**Background**

We are a small firm that builds remote-controlled machines to order. Each customer (a fire brigade, a quarry, a survey team) wants different equipment on the same carrier. We need that carrier: a bare, battery-powered, radio-controlled chassis with six wheels, steered by the speed difference between its sides.

**Goals**

- Carry 500 kg over rough ground. The payload bolts on from above with M10 screws, and the designer gives the pattern.
- Drive power 18 kW in total at 96 V, to suit our chargers; at least 12 km/h on the level.
- Climb short banks of 35 degrees laden, and stand on them with the power off.
- Climb a 250 mm step.
- Work for two hours at 5 km/h on soft ground, laden.
- Give the payload 24 V, 100 W on each side, and an RS-485 line.

**Constraints**

- It travels on our trailer: at most 2,500 long, 1,400 wide and 950 mm high, and 700 kg unladen.
- At least 250 mm under the body, standing laden.
- IP67, for mud, hosing and shallow water.
- A person of 100 kg may stand on top while equipment is fitted.
- An emergency stop on the machine, and a stop when the radio is lost, to PL d of ISO 13849-1.
- A dead machine must be recoverable by towing.
- 60 a year. Factory cost below 20,000 euros, with at most 15,000 euros of special tooling for the whole product.
- Our shop has lathes, mills, saws, a laser, a press brake, welding bays, a router, printers and a paint booth. Within reach are foundries, forges, moulders, gear cutters, spinners, heat treaters, platers, rubber converters and board assemblers.

---

**What the ground asks of each wheel**

I plan with 550 kg of chassis and 500 kg of payload. A wheel then carries 1,050 x 9.81 / 6 = 1.7 kN, and I size arms and hubs for three times that, 5.2 kN.

On 35 degrees the average wheel needs 1,050 x 9.81 x sin 35 x 0.32 / 6 = 315 N m. The load shifts downhill, though. I estimate 3.3 kN on each of the lowest wheels, which asks 3,300 x tan 35 x 0.32 = 740 N m. Turning on the spot slides the tyres, so grip sets the limit: 0.7 x 1,717 x 0.32 = 385 N m. Peak torque sizes the drive; power only sets the speed.

**Six wheels on four pivots**

A 640 mm tyre has a radius of 320, above the 250 step. Three in a row at a pitch of 815 make 2,270 mm, inside the trailer's 2,500.

Rigid axles would lift wheels off the ground and lose the grip that the bank needs, so each wheel gets a swing arm. Six separate pivots would need six brackets. Instead the middle arm leads, the rear arm trails, and both turn on one shaft. The middle arm starts inboard and cranks out by 72 mm, so that all wheels run in one track. The front arm is the same piece again. That gives four brackets, four cranked arms and two straight ones.

Arms of 456 mm swinging 15 degrees each way give 112 mm of bump and 98 of droop. With the middle and rear wheels both hanging, their tyres still clear each other by 41 mm.

**One suspension for empty and laden**

The sprung load on a wheel runs from 280 x 9.81 / 6 = 458 N empty to 1,275 N laden. A coil spring of 12 N/mm at the wheel would sag 68 mm between the two, over half of the bump travel. A gas-over-oil strut can be charged for each payload instead. Its lever is 159 mm against the wheel's 407.5, so it pushes 1.2 kN empty and 3.3 kN laden. The price is a visit with a charging hose when the payload changes.

**A drive inside each wheel**

Chains from motors in the body would need six sealed cases running past the pivots. A gearless hub motor would have to make 740 N m by itself. I put a 3 kW motor and two planetary stages in each hub. Suns of 18 teeth in a ring of 72 give 5:1 a stage, 25:1 in all. The motor's 40 N m peak becomes 40 x 25 x 0.95 = 950 N m, against 740 needed. Its rated 12 N m gives 285 at low speed, and 3 kW gives 220 at full speed, so steep climbs and turns on the spot live on the peak rating.

Both stages share one ring gear. The wheel's double-row bearing, 45 x 84 x 39, sits within 2 mm of the tyre's middle plane, so that upright loads hardly tilt it. The rim's disc must therefore lie 40 mm outboard of that plane. I make the rim from two spun 3 mm S355 halves, welded in the well.

A spring-applied 40 N m brake holds 1,000 N m at the wheel. For towing, two screws per drive draw it off.

**Arms that carry a twist and a lead**

The wheel hangs 170 mm outboard of the arm's line: 5,200 x 0.17 = 880 N m of twist, and 1,260 inboard of the crank, where the box is whole. That calls for a closed box, 84 x 56, of S355. The motor's lead has to leave the drive through this box, and its slot opens the outer web over the last 56 mm before the drum. Flanges and outer web are 8 mm for that reason, the inner web 5. I estimate 250 MPa there at 5.2 kN, still to be measured with strain gauges.

The drum is cast steel. Its wall is 8 mm, and a cast pad makes it 20 where the arm is welded on.

Each arm turns on two tapered roller bearings with greased seals. A 12 mm bolt at 20 N m preloads them with 20 / (0.2 x 0.012) = 8 kN, and a chosen shim fills the gap left under the shaft's flange.

**A narrow body with a dry room in it**

The body is 460 mm wide, between tyres whose inner faces stand 830 apart. A folded shell alone would need local stiffening at every bracket. A truss of welded S235 box tube, its main members 60 x 30 x 3, gives the brackets something to hold. Inside it, 2 mm sheet is seam-welded into a tight cabin. The outer panels therefore need no seals of their own, except round the fittings that pass through them, and only the deck needs a long gasket.

The deck is 6 mm aluminium. It rests on stops 426 mm apart across the body, and a 100 kg person in the middle bends it about 2 mm; 3 mm sheet would give eight times that.

The payload bolts to six M10 threads in the brackets' steel top plates, which stand 1 mm above the deck. The threads form three pairs, 584 mm apart across the body; the second and third pairs lie 815 and 931 mm behind the first. Its weight goes straight to the struts and pivots.

**Power, stopping and wiring**

18 kW at 96 V is 188 A. A 9 kWh pack feeds an isolator, a 250 A fuse, a contactor, two covered busbars and six controllers. The controllers sit on aluminium spreaders bedded against the side walls, so the cabin has no fan opening. Whether the walls can shed the 270 W a side lost at full power must still be worked out.

Both contacts of the stop button go to a dual-channel relay, which drops the contactor, the brakes and the controllers' torque enable. Two contacts in the receiver lie in series with the button's and open when the radio is lost. The main board drops the same relay as well.

One 14 mm lead per wheel carries phases, brake and sensors. It is clipped to the arm, loops under the pivot where it only bends, runs behind the truss, and plugs into its controller.

**Making sixty sets**

The tooling limit rules out press dies and moulds for the big pieces. Tubes are sawn; plates and panels are laser-cut and bent. Housings are turned from aluminium, gears hobbed or broached.

The hub drum is the one casting. It is steel, so that the arm can be welded to it, and at 360 a year a sand pattern pays; that asks for 1.2 degrees of draft and machined seats. The rims need spinning mandrels. The busbar covers are printed in flame-retardant ABS.

**Putting it together, and getting back in**

Corner brackets are welded and bored on the bench, then welded to the frame, which is painted whole. Battery, controllers and the wired tray go in from above. The arms go into their forks and the shafts in from outside; then come the struts. Each drive arrives tested with its lead and slides into its drum, under twelve screws. Wheels and deck come last.

A drive comes off with its arm in place, once the wheel is off and its lead is unplugged under the deck. Its ring gear and end shield are reamed together, so they are replaced as a pair.

**Check against the brief**

- **Payload, 500 kg:** to be tested. The slotted end of the arm is the weak point. At the tallied mass, three times the wheel load is 5.4 kN and my estimate there 260 MPa; the fatigue of its welds has yet to be calculated.
- **18 kW at 96 V:** met by the motors' rating, six times 3 kW. How long the closed hubs and the controllers can hold it isn't shown; that needs a heat balance and a run at full power.
- **12 km/h:** met; 124 rpm on 640 mm tyres is 15.0 km/h.
- **35 degree bank:** to be tested. The peak torque of 950 N m and the brakes' 1,000 exceed the estimated 740, but that estimate rises with the height of the payload's centre. The average need exceeds the rated 285, so the time on a bank is limited; the heating of the lowest motors must set it. Grip has no reserve: tan 35 is 0.70, all of the 0.7 I count on, so any drag can stop the climb, and a parked machine may slide. The tyres therefore have an open tread, 34 bars 19 mm deep and 37 apart, to dig into soft ground. What grip it gives must be tested on such a bank. If that isn't clearly above 0.7, the machine needs other tyres or chains, or I must ask you for a gentler bank. Turns on the spot will ask more torque with it: at a grip of 0.9, 0.9 x 1,807 x 0.32 = 520 N m, within the peak.
- **250 mm step:** to be tested.
- **Two hours:** to be tested. At a drag of 15% of the weight and 80% efficiency I expect about three hours straight ahead; turning will cost some of it.
- **Payload supply:** met, 24 V x 5 A = 120 W a side, with RS-485.
- **Size:** met, 2,270 x 1,240 x 843 mm at ride height, against 2,500 x 1,400 x 950. It grows to 2,348 long at full bump and 941 high at full droop.
- **Mass, 700 kg:** met, but my tally of the pieces is about 605 kg, not the planned 550. Wheel loads and climbing torques rise 5%.
- **Clearance, 250 mm:** met under the body, 280 at ride height, which leaves 30 for tyre squash. The hub drums are lower, at about 197, and at full bump the body itself comes down to 168.
- **IP67:** to be tested.
- **Person on top:** met on the deck. Even a strip 200 mm wide, carrying all 981 N, would see 981 x 426 / 4 / 1,200 = 87 MPa, against a yield of about 190.
- **PL d:** to be assessed, for the whole chain from the transmitter to the contactor. If a plain receiver and one main board judged the loss of the radio, a single fault could keep the machine driving. The receiver therefore brings its own two stop contacts, rated PL d, in series with the button's; it costs more.
- **Towing:** provided for, but freeing all six brakes means twelve plugs out and twelve screws in.
- **Cost and tooling:** not costed. Shared pivots, repeated arms, sawn and laser-cut steel and a single casting serve them.

Two more weaknesses remain. The soft struts let a laden body lean about 2 degrees more on a 3 degree side slope, by my estimate. A tall payload could then tip the machine, so the main board carries a tilt sensor. Past a set lean it stops the machine, then lets it only back out the way it came. A tilt test must still set that lean, and how high the payload's centre may lie. And there is no brake resistor, so a full pack limits speed downhill. The main board slows the machine as the pack fills; the speeds it must keep to are still to be calculated.

The tyres' test on a bank, the assessment to PL d and the tilt test still hold up the release. So do the arms' stress and fatigue, the heat at full power and on a bank, the speeds downhill, the step, two-hour and IP67 tests, and the costing.

design.py (build123d, millimetres) builds the pieces and their assembly, and ends with product, the parts list, where each made piece names the folder of its shop programs. Its other words: bodies: what moves as one, the first standing still; joins: how the copies of a body hold; joints: a tree, each at 0 in the pose drawn; stops: copies that meet at the end of a range; loops: pins that close a linkage; couples: gears, screws, belts and cables; rolls: how it runs on the floor; cables: drawn only; order: each copy with the way it comes from, and how far; show: about six seconds of the product at work; along: threaded on before the wire is fixed; carries: the load of its use; yearly: how many are made in a year; spec: the ratings, loads, sizes and flows of such a product; drives: what moves each axis; tools: tool points with their payload; tolerances: datums, sizes and fits that matter, by piece. Part 1 of 3:

FILE: design.py
"""Six-wheel skid-steered robot chassis: a welded truss body, six swing arms on gas-over-oil struts, six geared hub drives."""

from math import acos, copysign, cos, degrees, hypot, pi, radians, sin, tan

from build123d import *


# ---------------------------------------------------------------- running gear
WHEELBASE, TYRE_R, TYRE_W, TYRE_IN = 815, 320, 205, 415
PIVOT_Y, PIVOT_Z, SWING = WHEELBASE / 2, 525, 15
ARM_L = hypot(PIVOT_Y, PIVOT_Z - TYRE_R)
ARM_DIP = degrees(acos(PIVOT_Y / ARM_L))
PAYLOAD, RATED, PEAK = 500, 220, 950  # kg; N m at a wheel: 3 kW at 124 rpm, and 40 N m x 25 x 0.95 for the downhill wheels, laden on 35 degrees

# ---------------------------------------------------------------- body; the tail repeats the nose
HALF_W, SILL_Z, TOP_Z, NOSE_Y, MID_Y = 230, 280, 834, -625, 45
RAIL_W, RAIL_H, TUBE_WALL, TUBE_R = 60, 30, 3, 4
BEAM_W, BEAM_H, HEAD_Y, SLOPE, CAP_T = 40, 60, -430, 50, 2
POST_W, POST_YS, BRACE, BRACE_WALL, BRACE_LEAN = 40, (325, 458), 25, 2, 29
CABIN_X, RAIL_X = HALF_W - RAIL_W, HALF_W - RAIL_W / 2
FLOOR_Z, RAIL_Z, HEAD_Z = SILL_Z + RAIL_H, TOP_Z - RAIL_H, TOP_Z - BEAM_H
KNEE_Z = HEAD_Z - (HEAD_Y - NOSE_Y) * tan(radians(SLOPE))
SLOPE_L, MITRE = (HEAD_Z - KNEE_Z) / sin(radians(SLOPE)), (90 - SLOPE) / 2
UPRIGHT_L = KNEE_Z - FLOOR_Z - RAIL_H / 2 * tan(radians(MITRE))
SILL_L, RAIL_L, POST_L = 2 * (MID_Y - NOSE_Y), 2 * (MID_Y - HEAD_Y - BEAM_W), RAIL_Z - FLOOR_Z
SHEET_T, WALL_INSET, RIVET_D = 2, 4, 7  # the cabin is a box of sheet, welded tight behind the panels
PANEL_T, PANEL_GAP, DECK_T, DECK_GAP, GASKET_T, SEAL_T = 3, 1, 6, 2, 3, 1.5
DECK_L, LOWER_W, LOWER_Z, STRIP_Z = 960, 408, 311, 809
EDGE_BREAK = 0.5  # on the cut edges that a hand meets, of pieces too large to tumble
SLIT_X, SLIT_W, SLIT_L, BUTTON_X, BUTTON_DROP, BUTTON_HOLE = 174, 3, 66, 60, 40, 22.3
DECK_END_XS, DECK_SIDE_X, DECK_SIDE_YS = (-180, 0, 180), 213, (-330, -110, 110, 330)
LOWER_X, LOWER_ZS, FOOT_XS, FOOT_Z, SLOPE_SCREWS = 184, (371, 500), (-140, 0, 140), 325, (50, 250)
DECK_HOLES = [(x, e * (MID_Y - HEAD_Y - BEAM_W / 2)) for x in DECK_END_XS for e in (-1, 1)] + [(s * DECK_SIDE_X, y) for s in (-1, 1) for y in DECK_SIDE_YS]
LOWER_HOLES = [(s * LOWER_X, z) for s in (-1, 1) for z in LOWER_ZS] + [(x, FOOT_Z) for x in FOOT_XS]
SLOPE_HOLES = [(s * RAIL_X, up) for s in (-1, 1) for up in SLOPE_SCREWS]
GROUP_YS, MOTOR_PLUG_Z, SOCKET_SPOTS = (-174, -46, 82), 705, ((-16, 778), (0, 743), (44, 743), (42, 778))
PLUG_PLATE, PLUG_T, LANE, VENT_AT, CLIP_Y, CLIP_HEIGHT = (-215, 680, 150, 796), 5, 18, (-110, 700), 265, 447
MOTOR_PLUGS = [(y, MOTOR_PLUG_Z) for y in GROUP_YS]
SOCKETS = [(y + dy, z) for y in GROUP_YS for dy, z in SOCKET_SPOTS]
TAIL_Y = 2 * MID_Y  # the tail's places are this less the nose's
ANTENNA_DROP, ANTENNA_L, BURST_Y, BURST_D = 90, 110, 565, 40  # the antenna on the tail's slope and the burst vent in the floor
TOW_EYE, TOW_D, TOW_R, TOW_T = (TAIL_Y - NOSE_Y + 31, 320), 30, 31, 10  # two at the tail

# ---------------------------------------------------------------- corner brackets, from the pivot's axis
TOWER_HALF, TOWER_LOW, TOWER_TOP, PLATE_T, TOP_T = 85, -70, 306, 10, 12  # the top plates stand 1 above the deck, so that a payload bolts down on steel
CHEEK_R, CHEEK_T, HOOD_HALF, HOOD_TOP, HOOD_LEG, HOOD_T, HOOD_BEND = 50, 12, 45, 80, 36, 5, 7
HOOD_FLOOR, HOOD_DRAIN = 50, 6  # a floor between its legs shuts each hood to a box, 4 above the arms' bosses
TOWER_X, TOWER_POST, TOWER_WALL, TOWER_FOOT, GUSSET_T = HALF_W + PLATE_T, 40, 4, 65, 6
WINDOW = (-28, HOOD_TOP + 25, 28, TOWER_TOP - 45)
HORN_X, TOP_IN, PAYLOAD_HOLES = 343, 236, [(292, 58), (292, -58)]
STRUT_X, STRUT_EYE, EAR_T, FORK_W, PIN_D, WELD_PLAY = 327, (63, 280), 6, 30, 16, 0.8

# ---------------------------------------------------------------- arm pivots
AXLE_D, AXLE_STEP, AXLE_FLANGE, AXLE_PCR, AXLE_FLANGE_T = 40, 50, 80, 32.5, 6
SHIM_T, AXLE_BOLT, AXLE_HOLE, AXLE_SEAT, AXLE_LEAD, PIVOT_NUT = 1, 12, 13.5, (20, 13), (4.5, 10), (26, 30)
BOSS_R, BOSS_L, ROLLER_OD, ROLLER_W, SEAL_DEPTH, COLLAR_L = 46, 62, 68, 19, 7.5, 12.5
STACK = BOSS_L + 2 * (COLLAR_L - SEAL_DEPTH)
ARM_XS = (TOWER_X + STACK / 2, TOWER_X + 1.5 * STACK)
ARM_H, ARM_W, FLANGE_T, WEB_FACE = 84, 56, 8, 23.5
KNUCKLE_R, CORNER_R = 100, 12  # the hollow and the proud corners of a cranked flange
WEB_TS, WEB_BENDS = {-1: 5, 1: 8}, {-1: 8, 1: 18}  # the inner web and the outer, which is thicker for the slot of the motor's lead
NOTCH_L, NOTCH_R = 176, 25  # that slot, from the wheel's axis
CRANK, LUG_EYE, LUG_R, LUG_BORE, LUG_FOOT, LUG_T = (100, 210), (168, 62), 20, 20, 225, 10
CABLE_D, CABLE_S, CABLE_DROP, CLIP_SS, DRAIN_S, DRAIN_D = 14, 105, 70, (176, 235), ARM_L - 130, 8  # the motor's lead runs in clips on the outer web
STRUT_D, STRUT_BODY, STRUT_BORE, ROD_D, ROOM = 44, 190, 36, 22, (60, 176)  # one strut an arm

# ---------------------------------------------------------------- hub drive, along its axis from the drum's face
DRUM_X, DRUM_R, DRUM_L, DRUM_FACE, DRUM_BORE, DRUM_EYE = 312, 108, 76, 16, 100, 55
RIB_R, RIB_FROM, RIB_W, RIB_FOOT, RIB_ANGLES, DRUM_DRAFT = 123, 22, 10, 3, range(-144, 145, 24), 1.2
PAD_T, PAD_FROM, PAD_HALF, PAD_FLARE = 12, 3, 44, 18  # the arm is welded on a cast pad, which thickens the drum round the gland's slot
DRUM_PCR, DRUM_BOLTS, HEAD_SEAT, PORT_Y, PORT_Z, SLOT_W = 80, 12, 10.5, -20, 42, 30
GLAND_D, GLAND_FACE, GLAND_SPOT, GLAND_THREAD, GLAND_L = 20, 91.5, 28, 9, 26
CASE_R, CASE_FLANGE, CASE_PCR, CASE_BOLTS, COVER_R, ROOM_R, STATOR_R, GAP_R = 98, 113, 104, 8, 94, 71, 90, 60
COVER_Z, BRAKE_Z, WALL_Z, REAR_Z, ROOM_Z, STACK_Z, STACK_L, FRONT_Z, SPIGOT_Z, SHIELD_Z = 24, 24, 51, 53, 65, 67, 32, 102, 108, 114
BRAKE_R, BRAKE_PCR, RELEASE_PCR, BOARD_Z, BOARD_R, BOARD_PCR, BOARD_ANGLE, COVER_ANGLES = 63, 55, 36, 17, 24, 20, 195, (75, 255)
POCKET, POCKET_W, POCKET_Z, COIL_END, COIL_ROOM, COIL_Z, STATOR_SCREW = (62, 72), 21, 31, 7, (62, 87), 57, 12
MODULE, SUN_TEETH, PLANET_TEETH, BACKLASH, FACE_W, CARRIER_T = 2, 18, 27, 0.1, 16, 10
RING_TEETH, ORBIT = SUN_TEETH + 2 * PLANET_TEETH, MODULE * (SUN_TEETH + PLANET_TEETH) / 2
STAGE = 1 + RING_TEETH / SUN_TEETH
GEAR_ZS, RING_Z, RING_L, RING_R, DOWEL_R, DOWEL_IN, CARRIER_R = (122.5, 152.5), 120, 49, 88, 81.5, 7, 63
DOWEL_L = 55  # the ring's dowels fill its holes, so that the gear housing's shoulder keeps them in the shield
DOWEL_ANGLES = (2.5, 92.5, 182.5, 277.5)  # each behind a tooth of the ring; the last is one tooth on, so that the ring goes on only as it was reamed
CARRIER_ZS = tuple(z + FACE_W + 1 for z in GEAR_ZS)
NEEDLE_BORE, NEEDLE_OD, PIN_HOLE = 20, 26, 18  # drawn-cup needle bearings HK2016, as wide as the planets
HOUSING_Z, HOUSING_R, HOUSING_FACE, HUB_BEARING_Z, HUB_BEARING_W, HUB_LIP, HUB_Z, WHEEL_Z = 126, 95, 196, 184, 39, 4, 235, 246
SPLINE_M, SPLINE_TEETH, SPLINE_Z, NUT_Z, CAP_Z, STUD_PCR, STUD_L, CAP_PCR, PLUG_Z, BREATHER_R = 1.5, 22, 212, 243, 256, 75, 34, 41, 174.5, 72
SUN_L, KEY_W, SUN_KEYWAY, NECK_R, RELIEF_R = 28.5, 5, 10.3, 14.5, 8.9
KEYS = {"Brake key": (40, 4.5, 22), "Key": (GEAR_ZS[0] + FACE_W / 2, 5, 14)}  # middle, floor of the seat and length, DIN 6885
RIM_T, RIM_SEAT, RIM_HALF, RIM_LIP, RIM_HOLE = 3, 139.7, 82.55, 155, 50.2  # a tubeless rim 11 x 6.5 inch
WELL_R, WELL_W, SEAT_W, SEAT_TAPER, HUMP_R, HUMP_AT, LIP_L = 112, 50, 15, 5, 141.4, 25, 8
TREAD_RIBS, TREAD_W, TREAD_H, TREAD_BOW, BEAD_W, BEAD_GRIP = 34, 22, 19, 29, 14, 2.9
TYRE_Z = TYRE_IN + TYRE_W / 2 - DRUM_X

# ---------------------------------------------------------------- electrics in the cabin
BATTERY, BATTERY_BOLTS, BATTERY_DOWEL, LIFTING_Y, BEARER_Y, BEARER = (250, 760, 240), (105, 395), 340, 250, 385, (30, 820, 12)
BATTERY_ENDS = {1: ((-76, 180), (60, 140)), -1: ((-15, 180), (60, 180))}  # at the rear the plus pole and the charge port, in front the minus pole and the data socket
ISOLATOR_POLES, RISER_YS = ((16, 0), (-16, 0)), (-405, 488)
TRAY, TRAY_T, TRAY_WAIST, TRAY_Z = (150, -380, 450), 6, (122, -245, 153), 575  # half its width, and its ends; its waist passes between the controllers
LEDGE, LEDGE_T, LEDGE_L, LEDGE_X, LEDGE_YS = 35, 5, 850, 141, (-385, -305, 305, 385)
SPREADER, SPREADER_T, SPREADER_YS, SPREADER_ZS = (-370, 580, 460, 826), 6, (-350, -255, 165, 300, 440), (605, 785)
CONTROLLER, CONTROLLER_Z, CONTROLLER_EARS, POLE_H = (96, 100, 28), 635, (40, 56), 6
POLE_AT, MOTOR_SOCKET, LINK_AT = (28, 30), (-30, 0), (-4, 36)  # on a controller's face, up and along
BUS_X, BUS_Y, BUS, BUS_Z, BUS_FEET, BUS_FEED, BUS_TAP = 15, GROUP_YS[1], (20, -170, 208, 6), 25, (-121, 135), 196, 64
LUG_PALM, LUG_REACH, LUG_H = 2, 15, 16
GUARD, GUARD_T, GUARD_EAR = (222, 28, 50), 2.5, (130, 33)  # inside of one half of the busbars' cover, along and across them
MAIN_BOARD, BOARD_EARS, BOARD_AT, BOARD_LIFT = (130, 90), (60, 40), (62, -325), 10
BOARD_PLUGS = {"right bus": (-45, 32), "supply": (-20, 32), "coil": (5, 32), "left bus": (32, 32), "receiver": (55, 20),
               "safety": (-45, -32), "power": (-20, -32), "battery": (2, -32), "right payload": (22, -32), "left payload": (42, -32)}
# place on the tray, half the span of its two screws, size, terminals
UNITS = {"Safety relay": ((-78, -328), 42, (68, 90, 45), [(-15, -25), (15, -25), (15, 25)]), "Receiver": ((88, 210), 42, (68, 90, 58), [(15, -25), (15, 25), (-22, -25)]),
         "Converter": ((-72, 260), 52, (88, 130, 45), [(25, 45), (25, -45), (0, -45), (25, 0), (-25, -45)]),
         "Contactor": ((60, 300), 42, (66, 66, 64), [(0, 17), (-12, -17), (18, -12)]), "Fuse holder": ((10, 410), 70, (120, 40, 40), [(-45, 0), (45, 0), (20, 0)])}
UNIT_DEPTH, UNIT_GRIP = 45, PANEL_T + PANEL_GAP + SHEET_T

LOW = (Align.CENTER, Align.CENTER, Align.MIN)
CUT = Mode.SUBTRACT


# ================================================================ sketches and features that the pieces share
def polar(r, angle):
    return r * cos(radians(angle)), r * sin(radians(angle))


def ring(r, count, start=0):
    return [polar(r, start + 360 * k / count) for k in range(count)]


def corners(x, y):
    return [(a * x, b * y) for a in (-1, 1) for b in (-1, 1)]


def chamfered(profile):
    """The points of a profile; a third number chamfers that corner."""
    points = []
    for k, (r, z, *size) in enumerate(profile):
        for other in (profile[k - 1], profile[(k + 1) % len(profile)]) if size else ():
            f = size[0] / hypot(other[0] - r, other[1] - z)
            points.append((r + f * (other[0] - r), z + f * (other[1] - z)))
        points += [] if size else [(r, z)]
    return points


def half_section(profile):
    return Face(Wire.make_polygon([(r, 0, z) for r, z in chamfered(profile)]))


def shape(points, plane=Plane.XY):
    """A polygon; a third number rounds that corner."""
    face = Face(Wire.make_polygon([p[:2] for p in points]))
    for x, y, r in (p for p in points if len(p) > 2):
        face = face.fillet_2d(r, [face.vertices().sort_by_distance((x, y, 0))[0]])
    return plane * (face if face.normal_at().Z > 0 else -face)


def beside(line, gap):
    """The polyline that runs gap to the left of line."""
    normals = [Vector(a[1] - b[1], b[0] - a[0]).normalized() for a, b in zip(line, line[1:])]
    mitres = [normals[0], *((a + b) / (1 + a.dot(b)) for a, b in zip(normals, normals[1:])), normals[-1]]
    return [(p[0] + gap * m.X, p[1] + gap * m.Y) for p, m in zip(line, mitres)]


def bent(line, thickness, radius, plane=Plane.XY):
    """The section of a sheet that lies to the left of line, with that radius inside each bend."""
    left = [(b[0] - a[0]) * (c[1] - b[1]) > (b[1] - a[1]) * (c[0] - b[0]) for a, b, c in zip(line, line[1:], line[2:])]
    sides = [[side[0], *((*p, radius + thickness * (turn == near)) for p, turn in zip(side[1:], left)), side[-1]] for side, near in ((line, True), (beside(line, thickness), False))]
    return shape(sides[0] + sides[1][::-1], plane)


def drill(spots, d, z0, z1, plane=Plane.XY):
    with Locations(*(plane.location * Pos(x, y, min(z0, z1)) for x, y in spots)):
        Cylinder(d / 2, abs(z1 - z0), align=LOW, mode=CUT)


def pad(spots, d, z0, z1, plane=Plane.XY):
    with Locations(*(plane.location * Pos(x, y, z0) for x, y in spots)):
        Cylinder(d / 2, z1 - z0, align=LOW)


def blind_thread(spots, d, pitch, top, depth, way, plane=Plane.XY):
    """A tapped hole from the face at top, along way, drilled three pitches deeper."""
    drill(spots, d, top, top + way * depth, plane)
    drill(spots, d - pitch, top, top + way * (depth + 3 * pitch), plane)


def dowel_holes(spots, top, depth, way):
    """Reamed 8 H7 from the face at top, along way; they end in the drill's point."""
    with Locations(*spots):
        add(turned([(r, top + way * z) for r, z in ((0, 0), (4, 0), (4, depth), (3.85, depth), (3.85, depth + 0.5), (0, depth + 2.8))]), mode=CUT)


def tooth_flank(module, teeth, root, tip, thinner, steps):
    """Radius and angle from the tooth's middle, along an involute flank of 20 degrees."""
    base, involute = module * teeth / 2 * cos(radians(20)), lambda a: tan(a) - a
    half = (pi * module / 2 - thinner) / (module * teeth) + involute(radians(20))
    radii = [max(root, base) + (tip - max(root, base)) * k / steps for k in range(steps + 1)]
    return [(root, degrees(half))] * (root < base) + [(r, degrees(half - involute(acos(base / r)))) for r in radii]


def gear_sizes(module, teeth, inside=False):
    """Module, teeth, least and greatest radius and thinning of a gear, or of the hole in an internal one."""
    pitch = module * teeth / 2
    return (module, teeth, pitch - 0.8 * module, pitch + 1.25 * module, -BACKLASH) if inside else (module, teeth, pitch - 1.25 * module, pitch + module, BACKLASH)


def toothed(sizes, z):
    flank, step, edges = tooth_flank(*sizes, 2), 360 / sizes[1], []
    for k in range(sizes[1]):
        up, down = ([(*polar(r, k * step + way * a), z) for r, a in flank] for way in (-1, 1))
        edges += [Edge.make_three_point_arc(*side[-3:]) for side in (up, down)] + [Edge.make_line(*side[:2]) for side in (up, down) if len(side) > 3]
        edges += [Edge.make_line(up[-1], down[-1]), Edge.make_line(down[0], (*polar(flank[0][0], (k + 1) * step - flank[0][1]), z))]
    face = Face(Wire(edges))
    return face if face.normal_at().Z > 0 else -face


def turned(profile):
    with BuildPart() as part:
        revolve(half_section(profile), Axis.Z)
    return part.part


def sleeve(bore, outside, z0, z1):
    return turned([(r, z, 0.3) for r, z in box(bore / 2, z0, outside / 2, z1)])


def plate(outline, thickness, *holes):
    """A flat blank with rows of round holes, each row as (spots, diameter)."""
    with BuildPart() as part:
        extrude(shape(outline), thickness)
        for spots, d in holes:
            drill(spots, d, 0, thickness)
    return part.part


def box(x0, y0, x1, y1, r=0):
    return [(x, y, r) if r else (x, y) for x, y in ((x0, y0), (x1, y0), (x1, y1), (x0, y1))]


# ================================================================ frame: box tube along z
UNDER_SLOPE = KNEE_Z + (-POST_YS[1] - NOSE_Y) * tan(radians(SLOPE)) - RAIL_H / cos(radians(SLOPE))
RAIL = (RAIL_W, RAIL_H, TUBE_WALL)
# width, height, wall, length, bevel at each end, holes for rivet nuts (x, z) in the wall at -y
TUBES = {
    "Sill": (*RAIL, SILL_L, 0, 0, []),
    "Top rail": (*RAIL, RAIL_L, 0, 0, [(DECK_SIDE_X - RAIL_X, RAIL_L / 2 + y) for y in DECK_SIDE_YS]),
    "Left upright": (*RAIL, UPRIGHT_L, 0, -MITRE, [(LOWER_X - RAIL_X, z - FLOOR_Z) for z in LOWER_ZS]),
    "Right upright": (*RAIL, UPRIGHT_L, 0, -MITRE, [(RAIL_X - LOWER_X, z - FLOOR_Z) for z in LOWER_ZS]),
    "Slope tube": (*RAIL, (HEAD_Z - FLOOR_Z - UPRIGHT_L) / sin(radians(SLOPE)), MITRE, 90 - SLOPE, [(0, up - RAIL_H / 2 * tan(radians(MITRE))) for up in SLOPE_SCREWS]),
    "Head beam": (BEAM_W, BEAM_H, TUBE_WALL, 2 * (HALF_W - CAP_T), 0, 0, [(0, HALF_W - CAP_T + x) for x in DECK_END_XS]),
    "Foot beam": (*RAIL, 2 * CABIN_X, 0, 0, [(FOOT_Z - FLOOR_Z, CABIN_X + x) for x in FOOT_XS]),
    "Floor bearer": (RAIL_H, RAIL_H, TUBE_WALL, 2 * CABIN_X, 0, 0, []),
    "Post": (RAIL_H, POST_W, TUBE_WALL, POST_L, 0, 0, []),
    "Nose post": (RAIL_H, POST_W, TUBE_WALL, UNDER_SLOPE - FLOOR_Z, 0, SLOPE, []),
    "Diagonal": (BRACE, BRACE, BRACE_WALL, POST_L / cos(radians(BRACE_LEAN)), BRACE_LEAN, BRACE_LEAN, []),
    "Bracket post": (TOWER_POST, TOWER_POST, TOWER_WALL, TOWER_TOP - TOWER_FOOT, 0, 0, []),
}


def tube_radius(wall):
    return max(TUBE_R, wall + 1)


def box_tube(w, h, wall, length, start, end, holes):
    with BuildPart() as part:
        with BuildSketch(Plane.XY.offset(-h)):
            RectangleRounded(w, h, tube_radius(wall))
            RectangleRounded(w - 2 * wall, h - 2 * wall, tube_radius(wall) - wall, mode=CUT)
        extrude(amount=length + 2 * h)
        split(bisect_by=Plane((0, 0, 0), z_dir=(0, -tan(radians(start)), 1)))
        split(bisect_by=Plane((0, 0, length), z_dir=(0, tan(radians(end)), -1)))
        if holes:
            drill(holes, RIVET_D, 0, h, Plane.XZ)
    return part.part


def make_sill():
    return box_tube(*TUBES["Sill"])


def make_top_rail():
    return box_tube(*TUBES["Top rail"])


def make_left_upright():
    return box_tube(*TUBES["Left upright"])


def make_right_upright():
    return box_tube(*TUBES["Right upright"])


def make_slope_tube():
    return box_tube(*TUBES["Slope tube"])


def make_head_beam():
    return box_tube(*TUBES["Head beam"])


def make_foot_beam():
    return box_tube(*TUBES["Foot beam"])


def make_floor_bearer():
    return box_tube(*TUBES["Floor bearer"])


def make_post():
    return box_tube(*TUBES["Post"])


def make_nose_post():
    return box_tube(*TUBES["Nose post"])


def make_diagonal():
    return box_tube(*TUBES["Diagonal"])


def make_bracket_post():
    return box_tube(*TUBES["Bracket post"])


def make_beam_cap():
    return plate(box(-BEAM_W / 2, -BEAM_H / 2, BEAM_W / 2, BEAM_H / 2, TUBE_R), CAP_T)


def make_sill_plug():
    w, h = (size / 2 - TUBE_WALL + 0.03 for size in (RAIL_W, RAIL_H))
    with BuildPart() as part:
        extrude(shape(box(-RAIL_W / 2, -RAIL_H / 2, RAIL_W / 2, RAIL_H / 2, TUBE_R)), -2)
        extrude(shape(box(-w, -h, w, h, TUBE_R - TUBE_WALL)), 12)
    return part.part


# ================================================================ cabin and covers
NOSE_LINE = [(NOSE_Y, SILL_Z + RAIL_W), (NOSE_Y, KNEE_Z), (HEAD_Y, HEAD_Z)]
END_TOP, END_FOOT = SLOPE_L + 1.6, SILL_Z + RAIL_W - 0.5  # the end wall runs into the rounded corners of both beams
END_LINE = [polar(END_TOP, SLOPE), (0, 0), (0, END_FOOT - KNEE_Z)]
HOOD_LINE = [(HOOD_HALF, -HOOD_LEG), (HOOD_HALF, 0), (-HOOD_HALF, 0), (-HOOD_HALF, -HOOD_LEG)]
PANEL_HALF, PANEL_CORNER = HALF_W - 1, SLOPE_L - PANEL_GAP * tan(radians(MITRE))
PANEL_LINE = [(-2, 0), (PANEL_CORNER, 0), (PANEL_CORNER + polar(STRIP_Z - HEAD_Z, 2 * MITRE)[0], polar(STRIP_Z - HEAD_Z, 2 * MITRE)[1])]
BUTTONS = [(s * BUTTON_X, SLOPE_L - BUTTON_DROP) for s in (1, -1)]
END_SPOTS = (BUTTONS, [*BUTTONS, (0, SLOPE_L - ANTENNA_DROP)])
END_UNITS = (("Stop collar", "Power button"), ("Isolator", "Charge socket", "Antenna"))
WALL_WINDOW = box(PLUG_PLATE[0] + 6, PLUG_PLATE[1] + 6, PLUG_PLATE[2] - 6, PLUG_PLATE[3] - 4, 5)
SPREADER_STUDS = [(y, z) for y in SPREADER_YS for z in SPREADER_ZS]


def make_side_wall():
    foot, knee, head = beside(NOSE_LINE, -SHEET_T)
    head = (knee[0] + (HEAD_Z - knee[1]) / tan(radians(SLOPE)), HEAD_Z)
    end = [(NOSE_Y + RAIL_H, FLOOR_Z + SHEET_T), (NOSE_Y + RAIL_H, foot[1]), foot, (*knee, 2 * SHEET_T), head, (HEAD_Y + BEAM_W, HEAD_Z), (HEAD_Y + BEAM_W, TOP_Z - WALL_INSET)]
    with BuildPart() as part:
        extrude(shape(end + [(TAIL_Y - y, *rest) for y, *rest in end[::-1]]), SHEET_T)
        extrude(shape(WALL_WINDOW), SHEET_T, mode=CUT)
        drill(SPREADER_STUDS, 5, 0, SHEET_T)
    return part.part


def make_floor():
    return plate(box(-CABIN_X - 8, RAIL_H - SILL_L / 2, CABIN_X + 8, SILL_L / 2 - RAIL_H), SHEET_T, ([(0, BURST_Y - MID_Y)], BURST_D + 0.5))


def end_wall(spots):
    with BuildPart() as part:
        extrude(bent(END_LINE, SHEET_T, SHEET_T, Plane.YZ), CABIN_X, both=True)
        drill(spots, BUTTON_HOLE, -SHEET_T, 0, Plane.XY.rotated((SLOPE, 0, 0)))
    return part.part


def make_end_wall():
    return end_wall(END_SPOTS[0])


def make_tail_wall():
    return end_wall(END_SPOTS[1])


def make_tow_eye():
    """It laps the sill and the upright, and braces their corner."""
    (y, z), upright = TOW_EYE, TAIL_Y - NOSE_Y - RAIL_H + 8
    outline = [(upright - 60, z - TOW_R), (y + TOW_R, z - TOW_R, TOW_R - 1), (y + TOW_R, z + TOW_R, TOW_R - 1), (upright, z + TOW_R), (upright - 60, FLOOR_Z - 9)]
    return plate(outline, TOW_T, ([TOW_EYE], TOW_D))


def make_connector_plate():
    return plate(box(*PLUG_PLATE, 6), PLUG_T, (MOTOR_PLUGS, 25), (SOCKETS, 16), ([VENT_AT], 5))


def make_tray_ledge():
    with BuildPart() as part:
        extrude(shape([(0, 0), (LEDGE, 0), (LEDGE, LEDGE_T), (LEDGE_T, LEDGE_T), (LEDGE_T, LEDGE), (0, LEDGE)]), LEDGE_L / 2, both=True)
        drill([(CABIN_X - SHEET_T - LEDGE_X, y) for y in LEDGE_YS], 5, -LEDGE, 0, Plane.XZ)
    return part.part


BEARER_BOLTS = [(0, e * BATTERY_BOLTS[1]) for e in (-1, 1)]


def make_battery_bearer():
    """It lies under the whole length of the pack, across the three floor bearers."""
    w, length, h = BEARER
    with BuildPart() as part:
        Box(w, length, h, align=LOW)
        drill(BEARER_BOLTS, 8, 0, h)
        dowel_holes([(0, BATTERY_DOWEL)], h, DOWEL_IN, -1)
    return part.part


DECK = box(-HALF_W, -DECK_L / 2, HALF_W, DECK_L / 2, 3)
LOWER_PANEL = box(-LOWER_W / 2, LOWER_Z, LOWER_W / 2, KNEE_Z - 2, 2)


def make_deck():
    with BuildPart() as part:
        extrude(shape(DECK), DECK_T)
        chamfer(part.edges().filter_by(Plane.XY), EDGE_BREAK)
        with Locations(*((x, y, DECK_T) for x, y in DECK_HOLES)):
            CounterSinkHole(2.75, 5.6, counter_sink_angle=90)
    return part.part


def make_deck_gasket():
    """Closed-cell EPDM sponge; washers on the rivet nuts stop the deck when a third of it is squeezed."""
    with BuildPart() as part:
        extrude(shape(box(4 - HALF_W, HEAD_Y - MID_Y + 4, HALF_W - 4, MID_Y - HEAD_Y - 4, 3)), GASKET_T)
        extrude(shape(box(-CABIN_X - 4, -RAIL_L / 2 - 4, CABIN_X + 4, RAIL_L / 2 + 4, 5)), GASKET_T, mode=CUT)
        drill(DECK_HOLES, 11, 0, GASKET_T)
    return part.part


def make_lower_panel():
    with BuildPart() as part:
        extrude(shape(LOWER_PANEL), PANEL_T)
        chamfer(part.edges().filter_by(Plane.XY), EDGE_BREAK)
        drill(LOWER_HOLES, 5.5, 0, PANEL_T)
    return part.part


def sloped_panel(spots):
    with BuildPart() as part:
        extrude(bent(PANEL_LINE, PANEL_T, PANEL_T, Plane.YZ), PANEL_HALF, both=True)
        with Locations(*((s * SLIT_X, PANEL_CORNER, 0) for s in (-1, 1))):
            Box(SLIT_W, 2 * SLIT_L, 2 * SLIT_L, mode=CUT)
        front = Shell([face for face in part.faces() if face.normal_at().Z > cos(radians(2 * MITRE + 1))])
        chamfer([edge for edge in front.edges() if sum(edge in face.edges() for face in front.faces()) == 1], EDGE_BREAK)
        drill(SLOPE_HOLES, 5.5, 0, PANEL_T)
        drill(spots, BUTTON_HOLE, 0, PANEL_T)
    return part.part


def make_sloped_panel():
    return sloped_panel(END_SPOTS[0])


def make_tail_panel():
    return sloped_panel(END_SPOTS[1])


# ================================================================ corner brackets
HORNS = {1: [(HORN_X, 45), (272, 0), (266, -TOWER_HALF, 3)], 2: [(HORN_X, 45), (298, 10), (298, -10), (HORN_X, -45), (HORN_X, -TOWER_HALF, 8)]}
CHEEK_XS = {arms: TOWER_X + arms * STACK + 1 for arms in HORNS}
PIVOT_PLATE = [(-TOWER_HALF, TOWER_LOW, 15), (TOWER_HALF, TOWER_LOW, 15), (TOWER_HALF, TOWER_TOP), (-TOWER_HALF, TOWER_TOP)]


def pivot_plate_sides(edges):
    """The edges of its outline but the top one, which is welded."""
    return edges.filter_by(lambda edge: edge.center().Y < TOWER_TOP - 1)


def make_pivot_plate():
    with BuildPart() as part:
        extrude(shape(PIVOT_PLATE), PLATE_T)
        chamfer(pivot_plate_sides(part.edges().filter_by(Plane.XY)), EDGE_BREAK)
        extrude(shape(box(*WINDOW, 15)), PLATE_T, mode=CUT)
        drill([(0, 0)], AXLE_D, 0, PLATE_T)
    return part.part


def make_cheek():
    outline = [(-CHEEK_R, -CHEEK_R, 35), (CHEEK_R, -CHEEK_R, 35), (CHEEK_R, HOOD_TOP + 5, 15), (-CHEEK_R, HOOD_TOP + 5, 15)]
    return plate(outline, CHEEK_T, ([(0, 0)], AXLE_STEP), (ring(AXLE_PCR, 6), 6))


def hood(arms):
    with BuildPart() as part:
        extrude(bent(HOOD_LINE, HOOD_T, HOOD_BEND), CHEEK_XS[arms] - TOWER_X)
    return part.part


def make_front_hood():
    return hood(1)


def make_rear_hood():
    return hood(2)


def hood_floor(arms):
    """Welded to the hood's legs, the pivot plate and the cheek, so that the hood takes the cheek's twist; its hole vents and drains the box."""
    half, length = HOOD_HALF - HOOD_T, CHEEK_XS[arms] - TOWER_X
    return plate(box(0, -half, length, half), HOOD_T, ([(length / 2, 0)], HOOD_DRAIN))


def make_front_hood_floor():
    return hood_floor(1)


def make_rear_hood_floor():
    return hood_floor(2)


def make_gusset():
    with BuildPart() as part:
        extrude(shape([(TOWER_X, HOOD_TOP), (300, HOOD_TOP), (300, 140, 20), (HORN_X - 6, 250, 20), (HORN_X - 6, TOWER_TOP), (TOWER_X, TOWER_TOP)]), GUSSET_T)
        extrude(shape([(284, 175, 3), (320, 275, 6), (284, 275, 6)]), GUSSET_T, mode=CUT)
    return part.part


def top_plate(arms):
    return plate([(TOP_IN, -TOWER_HALF), (TOP_IN, TOWER_HALF), (HORN_X, TOWER_HALF, 8), *HORNS[arms]], TOP_T, (PAYLOAD_HOLES[:arms], 10))


def make_front_top_plate():
    return top_plate(1)


def make_rear_top_plate():
    return top_plate(2)


def make_strut_ear():
    (s, z), r = STRUT_EYE, 17
    return plate([(s - r, TOWER_TOP), (s - r, z - r, r - 1), (s + r, z - r, r - 1), (s + r, TOWER_TOP)], EAR_T, ([STRUT_EYE], PIN_D))


# ================================================================ pivots and arms
AXLE_SEATS = (AXLE_D / 2 - 0.01, AXLE_STEP / 2 - 0.025)
NUT_RECESS = AXLE_LEAD[1] + 1  # room for the boring head and for the shaft's lead
NUT_BLANK = [(AXLE_BOLT / 2, NUT_RECESS), (AXLE_D / 2 + 1, NUT_RECESS), (AXLE_D / 2 + 1, 0), (PIVOT_NUT[0], 0), (*PIVOT_NUT, 1), (AXLE_BOLT / 2, PIVOT_NUT[1])]


def make_pivot_nut():
    return turned(NUT_BLANK)


def make_pivot_shim():
    """Chosen from a set in steps of 0.05 to fill the gap that the preloaded bearings leave under the flange; drawn at the middle size."""
    with BuildPart() as part:
        Cylinder(AXLE_FLANGE / 2, SHIM_T, align=LOW)
        drill([(0, 0)], AXLE_STEP + 1, 0, SHIM_T)
        drill(ring(AXLE_PCR, 6), 7, 0, SHIM_T)
    return part.part


def axle_profile(arms):
    """Hollow: its centre bolt, at 20 N m, preloads the tapered bearings with 8 kN; the flange screws lock the setting. The long lead picks up collars and cones."""
    tip, step, face, (r, big) = 1 - PLATE_T, arms * STACK, arms * STACK + 1 + CHEEK_T + SHIM_T, AXLE_SEATS
    head, hole, seat = face + AXLE_FLANGE_T, AXLE_HOLE / 2, AXLE_SEAT[0] / 2
    return [(hole, tip - AXLE_LEAD[1]), (r - AXLE_LEAD[0], tip - AXLE_LEAD[1]), (r, tip), (r, step), (big, step, 0.5), (big, face), (AXLE_FLANGE / 2, face, 0.5), (AXLE_FLANGE / 2, head, 1), (seat, head), (seat, head - AXLE_SEAT[1]), (hole, head - AXLE_SEAT[1])]


def axle(arms):
    with BuildPart() as part:
        revolve(half_section(axle_profile(arms)), Axis.Z)
        drill(ring(AXLE_PCR, 6), 6.6, 0, CHEEK_XS[arms])
    return part.part


def make_front_pivot_shaft():
    return axle(1)


def make_rear_pivot_shaft():
    return axle(2)


SEAT_Z = BOSS_L / 2 - SEAL_DEPTH - ROLLER_W
BOSS_BORE, CLIP_T, CLIP_GROOVE = ROLLER_OD / 2 - 0.025, 2.5, 35.5  # two circlips DIN 472 back the bearings' cups, so that the bore is cut right through
CLIP_SEAT = SEAT_Z - CLIP_T  # each clip lies on the inner flank of its groove, where its cup pushes it
BOSS_GROOVES = ((CLIP_SEAT + CLIP_T + 0.15, CLIP_SEAT), (-CLIP_SEAT, -CLIP_SEAT - CLIP_T - 0.15))
BOSS = [(BOSS_BORE, -BOSS_L / 2, 1), (BOSS_R, -BOSS_L / 2, 1), (BOSS_R, BOSS_L / 2, 1), (BOSS_BORE, BOSS_L / 2, 1),
        *(point for a, b in BOSS_GROOVES for point in ((BOSS_BORE, a), (CLIP_GROOVE, a), (CLIP_GROOVE, b), (BOSS_BORE, b)))]
NIPPLE_THREAD, GREASE_WAY = 6, 2
CUP = [(27.6, 0), (ROLLER_OD / 2, 0, 1), (ROLLER_OD / 2, 14.5, 0.3), (31.4, 14.5)]
CONE = [(AXLE_D / 2, 0, 1), (27.55, 0), (31.35, 14.5), (31.35, 16.5), (27, ROLLER_W), (AXLE_D / 2, ROLLER_W, 1)]
COLLAR = [(AXLE_D / 2 + 0.05, 0, 1), (25, 0, 1), (25, COLLAR_L, 1), (AXLE_D / 2 + 0.05, COLLAR_L, 1)]
PIN_R, PIN_SEAT, PIN_GRIP = PIN_D / 2 - 0.025, (PIN_D / 2 + 0.02, 5), FORK_W + WELD_PLAY  # tight under its head, so that only the bush and the strut's ball move on it
STRUT_PIN = [(0, -4), (12, -4, 1), (12, 0), (PIN_SEAT[0], 0), PIN_SEAT, (PIN_R, PIN_SEAT[1] + 0.5), (PIN_R, PIN_GRIP), (6, PIN_GRIP), (6, PIN_GRIP + 1.35), (PIN_R, PIN_GRIP + 1.35),
             (PIN_R, PIN_GRIP + 4.7, 1), (0, PIN_GRIP + 4.7)]


def make_arm_boss():
    with BuildPart() as part:
        revolve(half_section(BOSS), Axis.Z)
        blind_thread([(0, 0)], 6, 1, BOSS_R, NIPPLE_THREAD, -1, Plane.XZ)
        drill([(0, 0)], GREASE_WAY, 0, BOSS_R, Plane.XZ)
    return part.part


def make_pivot_collar():
    return turned(COLLAR)


def make_strut_pin():
    return turned(STRUT_PIN)


def drum_radius(x):
    return DRUM_R + (x - DRUM_X) * tan(radians(DRUM_DRAFT))


def pad_radius(x):
    return drum_radius(x) + PAD_T


WEB_HALF, BOSS_COPE, DRAIN = ARM_H / 2 - FLANGE_T, 2 * BOSS_R + 0.1, (DRAIN_S, ARM_XS[1])


def arm_line(cranked, s0=0, s1=ARM_L):
    """The middle line of an arm, seen from above."""
    return [(s0, ARM_XS[0]), (CRANK[0], ARM_XS[0]), (CRANK[1], ARM_XS[1]), (s1, ARM_XS[1])] if cranked else [(s0, ARM_XS[1]), (s1, ARM_XS[1])]


def flange_outline(cranked):
    start = (BOSS_R**2 - WEB_HALF**2) ** 0.5 + 0.05
    ends = [ARM_L - (pad_radius(ARM_XS[1] + way * ARM_W / 2) ** 2 - WEB_HALF**2) ** 0.5 - 0.05 for way in (1, -1)]
    outer, inner = (beside(arm_line(cranked, start, end), way * ARM_W / 2) for way, end in zip((1, -1), ends))
    return [p if k in (0, len(outer) - 1) else (*p, KNUCKLE_R if k == 1 else CORNER_R) for side in (outer, inner[::-1]) for k, p in enumerate(side)]


def flange_sides(edges):
    """The long edges among those of a flange; its two ends are welded."""
    return edges.filter_by(lambda edge: abs(edge.tangent_at(0.5).X) > 0.5)


def arm_flange(cranked, drained):
    with BuildPart() as part:
        extrude(shape(flange_outline(cranked)), FLANGE_T)
        chamfer(flange_sides(part.edges()), EDGE_BREAK)
        if drained:
            drill([DRAIN], DRAIN_D, 0, FLANGE_T)
    return part.part


def make_cranked_top_flange():
    return arm_flange(True, False)


def make_cranked_bottom_flange():
    return arm_flange(True, True)


def make_straight_top_flange():
    return arm_flange(False, False)


def make_straight_bottom_flange():
    return arm_flange(False, True)


def web_side(way):
    """The inboard face of a web, from the arm's middle line."""
    return WEB_FACE - WEB_TS[way] if way > 0 else -WEB_FACE


def web_line(way):
    return beside(arm_line(True), web_side(way))


def web_cope(way):
    return pad_radius(ARM_XS[1] + web_side(way) + WEB_TS[way]) + 0.02


def web_notch(end):
    """The way through the outer web for the drive's gland and its lead; the wheel's axis is at end."""
    lead, side = end - NOTCH_L, PORT_Y + SLOT_W / 2
    return shape([(end, -ARM_H / 2), (lead, -ARM_H / 2), (lead, side, NOTCH_R), (end, side)])


def cranked_web(way):
    with BuildPart() as part:
        extrude(bent(web_line(way), WEB_TS[way], WEB_BENDS[way], Plane.XZ), WEB_HALF, both=True)
        drill([(0, 0)], BOSS_COPE, 0, TYRE_IN)
        drill([(ARM_L, 0)], 2 * web_cope(way), 0, TYRE_IN)
        if way > 0:
            extrude(web_notch(ARM_L), TYRE_IN, mode=CUT)
    return part.part


def make_cranked_inner_web():
    return cranked_web(-1)


def make_cranked_outer_web():
    return cranked_web(1)


def straight_web(way):
    with BuildPart() as part:
        extrude(shape(box(0, -WEB_HALF, ARM_L, WEB_HALF)), WEB_TS[way])
        drill([(0, 0)], BOSS_COPE, 0, WEB_TS[way])
        drill([(ARM_L, 0)], 2 * web_cope(way), 0, WEB_TS[way])
        if way > 0:
            extrude(web_notch(ARM_L), WEB_TS[way], mode=CUT)
    return part.part


def make_straight_inner_web():
    return straight_web(-1)


def make_straight_outer_web():
    return straight_web(1)


def make_strut_lug():
    (s, t), foot = LUG_EYE, ARM_H / 2
    return plate([(s - LUG_R, foot), (LUG_FOOT, foot), (LUG_FOOT, foot + 6), (s + 12, t + LUG_R, LUG_R - 1), (s - LUG_R, t + LUG_R, LUG_R - 1)], LUG_T, ([LUG_EYE], LUG_BORE))


def lug_eye(swing):
    """The lower eye of a strut from the pivot, ahead and up, with the arm lifted by swing."""
    return Vector(*LUG_EYE).rotate(Axis.Z, swing - ARM_DIP)


STRUT_L, STRUT_SHUT, STRUT_OPEN = ((lug_eye(swing) - Vector(*STRUT_EYE)).length for swing in (0, SWING, -SWING))


def make_strut_body():
    with BuildPart() as part:
        revolve(half_section([(0, 22), (STRUT_D / 2, 22, 4), (STRUT_D / 2, STRUT_BODY, 2), (ROD_D / 2 + 0.03, STRUT_BODY), (ROD_D / 2 + 0.03, ROOM[1]), (STRUT_BORE / 2, ROOM[1]), (STRUT_BORE / 2, ROOM[0]), (0, ROOM[0])]), Axis.Z)
        extrude(shape([(-20, 27), (-20, -20, 19), (20, -20, 19), (20, 27)], Plane.YZ), FORK_W / 2 - EAR_T - WELD_PLAY, both=True)
        drill([(0, 0)], PIN_D, -FORK_W, FORK_W, Plane.YZ)
        pad([(0, 42)], 10, STRUT_D / 2 - 1, STRUT_D / 2 + 8, Plane.YZ)  # charging valve
    return part.part


def make_strut_rod():
    top, bottom = ROOM[0] + STRUT_L - STRUT_SHUT, ROOM[1] - (STRUT_OPEN - STRUT_L)
    with BuildPart() as part:
        revolve(half_section([(0, top), (STRUT_BORE / 2 - 0.03, top), (STRUT_BORE / 2 - 0.03, bottom), (ROD_D / 2, bottom), (ROD_D / 2, STRUT_L - 36), (0, STRUT_L - 36)]), Axis.Z)
        extrude(shape([(-15, STRUT_L - 38, 4), (15, STRUT_L - 38, 4), (15, STRUT_L + 15, 14), (-15, STRUT_L + 15, 14)], Plane.YZ), FORK_W / 2, both=True)
        with Locations((0, 0, STRUT_L)):
            Box(LUG_T + 2 * WELD_PLAY, 40, 52, mode=CUT)
        drill([(0, STRUT_L)], PIN_D, -FORK_W, FORK_W, Plane.YZ)
    return part.part


# ================================================================ hub drum and drive
DRUM_OUT = drum_radius(DRUM_X + DRUM_L)
DRUM = [(DRUM_EYE, 0, 1), (DRUM_R, 0, 1), (DRUM_OUT, DRUM_L), (DRUM_BORE, DRUM_L, 1), (DRUM_BORE, DRUM_FACE, 1), (DRUM_EYE, DRUM_FACE, 1)]
PORT = Plane((0, PORT_Y, PORT_Z), x_dir=(0, 0, 1), z_dir=(-1, 0, 0))  # along the arm, between two bolts


def drum_ribs(stock=0):
    """Tapered ribs with a flared foot, drafted toward the face."""
    draft, sections = (8 + stock) * tan(radians(DRUM_DRAFT)), []
    rows = ((RIB_FROM, DRUM_R - 4, DRUM_R, RIB_W / 2 - 1), (DRUM_L - 8, DRUM_R + 0.5, RIB_R, RIB_W / 2), (DRUM_L + stock, DRUM_R + 0.5 + draft, RIB_R + draft, RIB_W / 2 + draft))
    for z, foot, tip, half in rows:
        side = [(DRUM_BORE + 3, half + RIB_FOOT), (foot, half + RIB_FOOT), (foot + RIB_FOOT, half), (tip, half)]
        sections.append(Wire.make_polygon([(x, -y, z) for x, y in side] + [(x, y, z) for x, y in side[::-1]]))
    rib = Solid.make_loft(sections, ruled=True)
    return [Rot(0, 0, angle) * rib for angle in RIB_ANGLES]


def drum_pad(start=PAD_FROM, end=DRUM_L):
    """The seat of the arm, between the two last ribs; its flanks flare toward the drum, and are drafted like the ribs."""
    section = half_section([(DRUM_BORE + 3, start), *((pad_radius(DRUM_X + z), z) for z in (start, end)), (DRUM_BORE + 3, end)])
    with BuildPart() as part:
        revolve(Rot(0, 0, 135) * section, Axis.Z, 90)
        for way in (-1, 1):
            split(bisect_by=Plane((-RIB_R, way * PAD_HALF, 0), z_dir=(tan(radians(PAD_FLARE)), -way, tan(radians(DRUM_DRAFT)))))
    return part.part


def make_hub_drum():
    with BuildPart() as part:
        revolve(half_section(DRUM), Axis.Z)
        add([*drum_ribs(), drum_pad()])
        drill(ring(DRUM_PCR, DRUM_BOLTS), 11, 0, DRUM_FACE)
        drill(ring(DRUM_PCR, DRUM_BOLTS), 18, 0, HEAD_SEAT)
        with BuildSketch(PORT.offset(DRUM_BORE - 10)):  # the drive's gland slides in here, and clocks it
            SlotCenterPoint((DRUM_L / 2, 0), (0, 0), SLOT_W)
        extrude(amount=RIB_R - DRUM_BORE + 10, mode=CUT)
    return part.part


def o_ring_groove(r, z):
    """A groove for 2 mm cord in a spigot of radius r, along +z."""
    return [(r, z), (r - 1.55, z), (r - 1.55, z + 2.7), (r, z + 2.7)]


SEAL_GRIP = 0.25  # a shaft seal's rubber case is so much over its bore
FIT, BEARING_BORE, BOND_BORE, HUB_BORE = 0.06, 20.99, 21.015, 41.96  # off the radius of a spigot; seats of the pressed and the bonded motor bearing, and of the hub's
O_RING_ZS = (COVER_Z + 1.5, SPIGOT_Z + 2, RING_Z + 2.2, CAP_Z - 4.2)  # each seals inside its ring of screws
COVER = [(0, 8), (DRUM_EYE - FIT, 8, 1), (DRUM_EYE - FIT, DRUM_FACE), (COVER_R - 0.3, DRUM_FACE, 0.5), (COVER_R - 0.3, COVER_Z, 0.5), (ROOM_R - FIT, COVER_Z), *o_ring_groove(ROOM_R - FIT, O_RING_ZS[0]),
         (ROOM_R - FIT, COVER_Z + 6, 0.8), (ROOM_R - 4, COVER_Z + 6), (ROOM_R - 4, 19), (42, 19), (42, BOARD_Z), (16, BOARD_Z), (16, BOARD_Z - 1.5), (0, BOARD_Z - 1.5)]
CASE = [(18, WALL_Z), (ROOM_R, WALL_Z), (ROOM_R, COVER_Z, 0.8), (COVER_R, COVER_Z), (COVER_R, DRUM_FACE + 1, 0.8), (CASE_R, DRUM_FACE + 1, 1), (CASE_R, SHIELD_Z - 16), (CASE_FLANGE, SHIELD_Z - 16, 1), (CASE_FLANGE, SHIELD_Z, 1),
        (STATOR_R, SHIELD_Z, 0.8), (STATOR_R, STACK_Z), (COIL_ROOM[1], STACK_Z), (COIL_ROOM[1], ROOM_Z), (BEARING_BORE, ROOM_Z, 0.5), (BEARING_BORE, REAR_Z), (18, REAR_Z)]

SHIELD = [(BOND_BORE, FRONT_Z, 0.5), (28, FRONT_Z, 1), (28, SPIGOT_Z), (STATOR_R - FIT, SPIGOT_Z, 0.8), *o_ring_groove(STATOR_R - FIT, O_RING_ZS[1]), (STATOR_R - FIT, SHIELD_Z), (CASE_FLANGE, SHIELD_Z, 1), (CASE_FLANGE, HOUSING_Z, 1),
          (HOUSING_R, HOUSING_Z, 0.5), (HOUSING_R, RING_Z), (16, RING_Z, 0.5), (16, FRONT_Z + 13), (BOND_BORE, FRONT_Z + 13)]
CLIP_Z, NOSE_Z, RING_TOP, HUB_SEAL_R, HUB_GROOVE = HUB_BEARING_Z + HUB_BEARING_W, HUB_Z - 0.7, RING_Z + RING_L + 0.3, 42.5, 44.25
HOUSING = [(RING_R + FIT, RING_Z + 0.5, 0.5), (HOUSING_R - FIT, RING_Z + 0.5, 0.5), *o_ring_groove(HOUSING_R - FIT, O_RING_ZS[2]), (HOUSING_R - FIT, HOUSING_Z), (CASE_FLANGE, HOUSING_Z, 1), (CASE_FLANGE, HOUSING_Z + 10, 1),
           (HOUSING_R, HOUSING_Z + 10), (HOUSING_R, HOUSING_FACE, 4), (52, HOUSING_FACE, 6), (52, NOSE_Z, 1), (HUB_SEAL_R, NOSE_Z, 0.8), (HUB_SEAL_R, CLIP_Z + 3.15), (HUB_GROOVE, CLIP_Z + 3.15), (HUB_GROOVE, CLIP_Z), (HUB_SEAL_R, CLIP_Z),
           (HUB_BORE, CLIP_Z - 1), (HUB_BORE, HUB_BEARING_Z), (38, HUB_BEARING_Z), (38, HUB_BEARING_Z - HUB_LIP), (82, HUB_BEARING_Z - HUB_LIP), (82, RING_TOP), (RING_R + FIT, RING_TOP)]
BEARING_SEAT, ROTOR_SEAT, SUN_SEAT, PILOT, MAGNET_SEAT, SHAFT_TIP = 10.004, 13.025, 8.015, 7.96, 6.05, CARRIER_ZS[1] + 2
TIP_ROOM_D, TIP_ROOM_Z = 18, SHAFT_TIP + 1.5  # the shaft's tip reaches through the outer thrust washer into a recess of the output carrier
SHAFT = [(0, 24), (MAGNET_SEAT / 2, 24), (MAGNET_SEAT / 2, 23), (7.48, 23, 0.5), (7.48, REAR_Z - 1), (BEARING_SEAT, REAR_Z - 1, 0.5), (BEARING_SEAT, ROOM_Z), (12.5, ROOM_Z), (ROTOR_SEAT, STACK_Z - 1),
         (ROTOR_SEAT, STACK_Z + STACK_L), (16, STACK_Z + STACK_L), (16, FRONT_Z - 1, 0.5), (12.5, FRONT_Z - 1), (12.5, FRONT_Z), (BEARING_SEAT, FRONT_Z), (BEARING_SEAT, GEAR_ZS[0], 0.5), (SUN_SEAT, GEAR_ZS[0]),
         (SUN_SEAT, GEAR_ZS[0] + FACE_W - 0.5), (PILOT, GEAR_ZS[0] + FACE_W), (PILOT, SHAFT_TIP, 0.3), (0, SHAFT_TIP)]
SUN, PLANET, RING = gear_sizes(MODULE, SUN_TEETH), gear_sizes(MODULE, PLANET_TEETH), gear_sizes(MODULE, RING_TEETH, True)
SUN_HOLE = (*SUN[:2], SUN[2] + 1.5, SUN[3] - 0.03, BACKLASH - 0.04)  # pressed on over the tips of the teeth
SPLINE = gear_sizes(SPLINE_M, SPLINE_TEETH)
SPLINE_HOLE = (*SPLINE[:2], SPLINE[2] + 1.125, SPLINE[3] + 0.2, BACKLASH - 0.04)
SUN_1 = [(8, 0, 0.5), (SUN[3], 0), (SUN[3], FACE_W), (8, FACE_W, 0.5)]
SUN_2 = [(10, 0, 0.5), (SUN[3], 0), (SUN[3], SUN_L), (10, SUN_L, 0.5)]
PLANET_BLANK = [(NEEDLE_OD / 2, 0, 0.5), (PLANET[3], 0), (PLANET[3], FACE_W), (NEEDLE_OD / 2, FACE_W, 0.5)]
PLANET_SEATS = (NEEDLE_BORE / 2 - 0.005, PIN_HOLE / 2 + 0.02)  # the needles' raceway, and the seat in the carrier
PLANET_FLOAT = 0.3  # end play of a planet between its pin's head and its washer
PLANET_PIN = [(0, -2.1), (15, -2.1, 0.5), (15, -PLANET_FLOAT), (PLANET_SEATS[0], -PLANET_FLOAT), (PLANET_SEATS[0], FACE_W + 1, 0.3), (PLANET_SEATS[1], FACE_W + 1),
              (PLANET_SEATS[1], FACE_W + 1 + CARRIER_T, 0.5), (0, FACE_W + 1 + CARRIER_T)]
RING_BLANK = [(RING[2], 0), (RING_R, 0, 0.5), (RING_R, RING_L, 0.8), (RING[2], RING_L)]
OUTPUT = [(0, TIP_ROOM_Z), (TIP_ROOM_D / 2, TIP_ROOM_Z), (TIP_ROOM_D / 2, CARRIER_ZS[1]),
          (CARRIER_R, CARRIER_ZS[1], 0.5), (CARRIER_R, CARRIER_ZS[1] + CARRIER_T, 0.5), (27, CARRIER_ZS[1] + CARRIER_T), (27, HUB_BEARING_Z), (NECK_R, HUB_BEARING_Z, 1.5), (NECK_R, SPLINE_Z),
          (SPLINE[3], SPLINE_Z), (SPLINE[3], NUT_Z - 1), (RELIEF_R, NUT_Z - 1), (RELIEF_R, NUT_Z + 2), (10, NUT_Z + 2), (10, NUT_Z + 22, 1.2), (0, NUT_Z + 22)]
HUB_SEAT, HUB_LAND, HUB_CORNERS, CAP_R, CAP_ROOF, CAP_CROWN = 22.52, 30, (1.5, 0.6), 27, CAP_Z + 10, CAP_Z + 13
HUB_CONE = [(22.5, 0, 1), (31, 0, 0.3), (31, HUB_BEARING_W, 0.3), (22.5, HUB_BEARING_W, HUB_CORNERS[0] + 0.5)]
HUB = [(SPLINE_HOLE[2], HUB_BEARING_Z + 2), (HUB_SEAT, HUB_BEARING_Z + 2, 1), (HUB_SEAT, CLIP_Z, HUB_CORNERS[0]), (HUB_LAND, CLIP_Z, 1), (HUB_LAND, HUB_Z, HUB_CORNERS[1]), (88, HUB_Z, 1), (88, WHEEL_Z, 1), (50, WHEEL_Z), (50, CAP_Z, 1),
       (CAP_R, CAP_Z, 0.8), (CAP_R, NUT_Z), (SPLINE_HOLE[2], NUT_Z)]
HUB_CAP = [(23, CAP_Z - 6), (CAP_R - FIT, CAP_Z - 6, 0.8), *o_ring_groove(CAP_R - FIT, O_RING_ZS[3]), (CAP_R - FIT, CAP_Z), (48, CAP_Z), (48, CAP_Z + 3, 1), (32, CAP_Z + 3), (27, CAP_Z + 9), (16, CAP_CROWN), (0, CAP_CROWN),
           (0, CAP_ROOF), (17, CAP_ROOF), (23, CAP_Z + 5)]
DRUM_SPOTS, CASE_SPOTS, COVER_SPOTS = ring(DRUM_PCR, DRUM_BOLTS), ring(CASE_PCR, CASE_BOLTS, 22.5), [polar(DRUM_PCR, a) for a in COVER_ANGLES]
BRAKE_SPOTS, BOARD_SPOTS, DOWEL_SPOTS, PIN_SPOTS = ring(BRAKE_PCR, 3, 15), ring(BOARD_PCR, 2, BOARD_ANGLE + 90), [polar(DOWEL_R, a) for a in DOWEL_ANGLES], ring(ORBIT, 3)
STUD_SPOTS, CAP_SPOTS, RELEASE_SPOTS, BREATHER = ring(STUD_PCR, 6), ring(CAP_PCR, 3, 60), ring(RELEASE_PCR, 2, 90), (-BREATHER_R, 0)
OIL_PLUG = Plane((0, 0, PLUG_Z), x_dir=(0, 0, 1), z_dir=(1, 0, 0))


def stator_screws(z):
    """The planes of the two set screws that pin the stator against turning and sliding."""
    return [Plane((0, 0, z + STACK_L / 2), z_dir=(0, way, 0)) for way in (-1, 1)]


def make_sensor_cover():
    with BuildPart() as part:
        revolve(half_section(COVER), Axis.Z)
        drill(DRUM_SPOTS, 11, DRUM_FACE, COVER_Z)
        drill([(0, 0)], 6, 0, BOARD_Z)
        drill(RELEASE_SPOTS, 8, 0, BOARD_Z)  # for towing, the plugs come out and two M5 screws draw the brake's armature back
        blind_thread(BOARD_SPOTS, 3, 0.5, BOARD_Z, 5.5, -1)
        with Locations(*(Pos(x, y, DRUM_FACE) * Rot(180, 0, 0) for x, y in COVER_SPOTS)):
            CounterSinkHole(2.75, 5.6, counter_sink_angle=90)
    return part.part
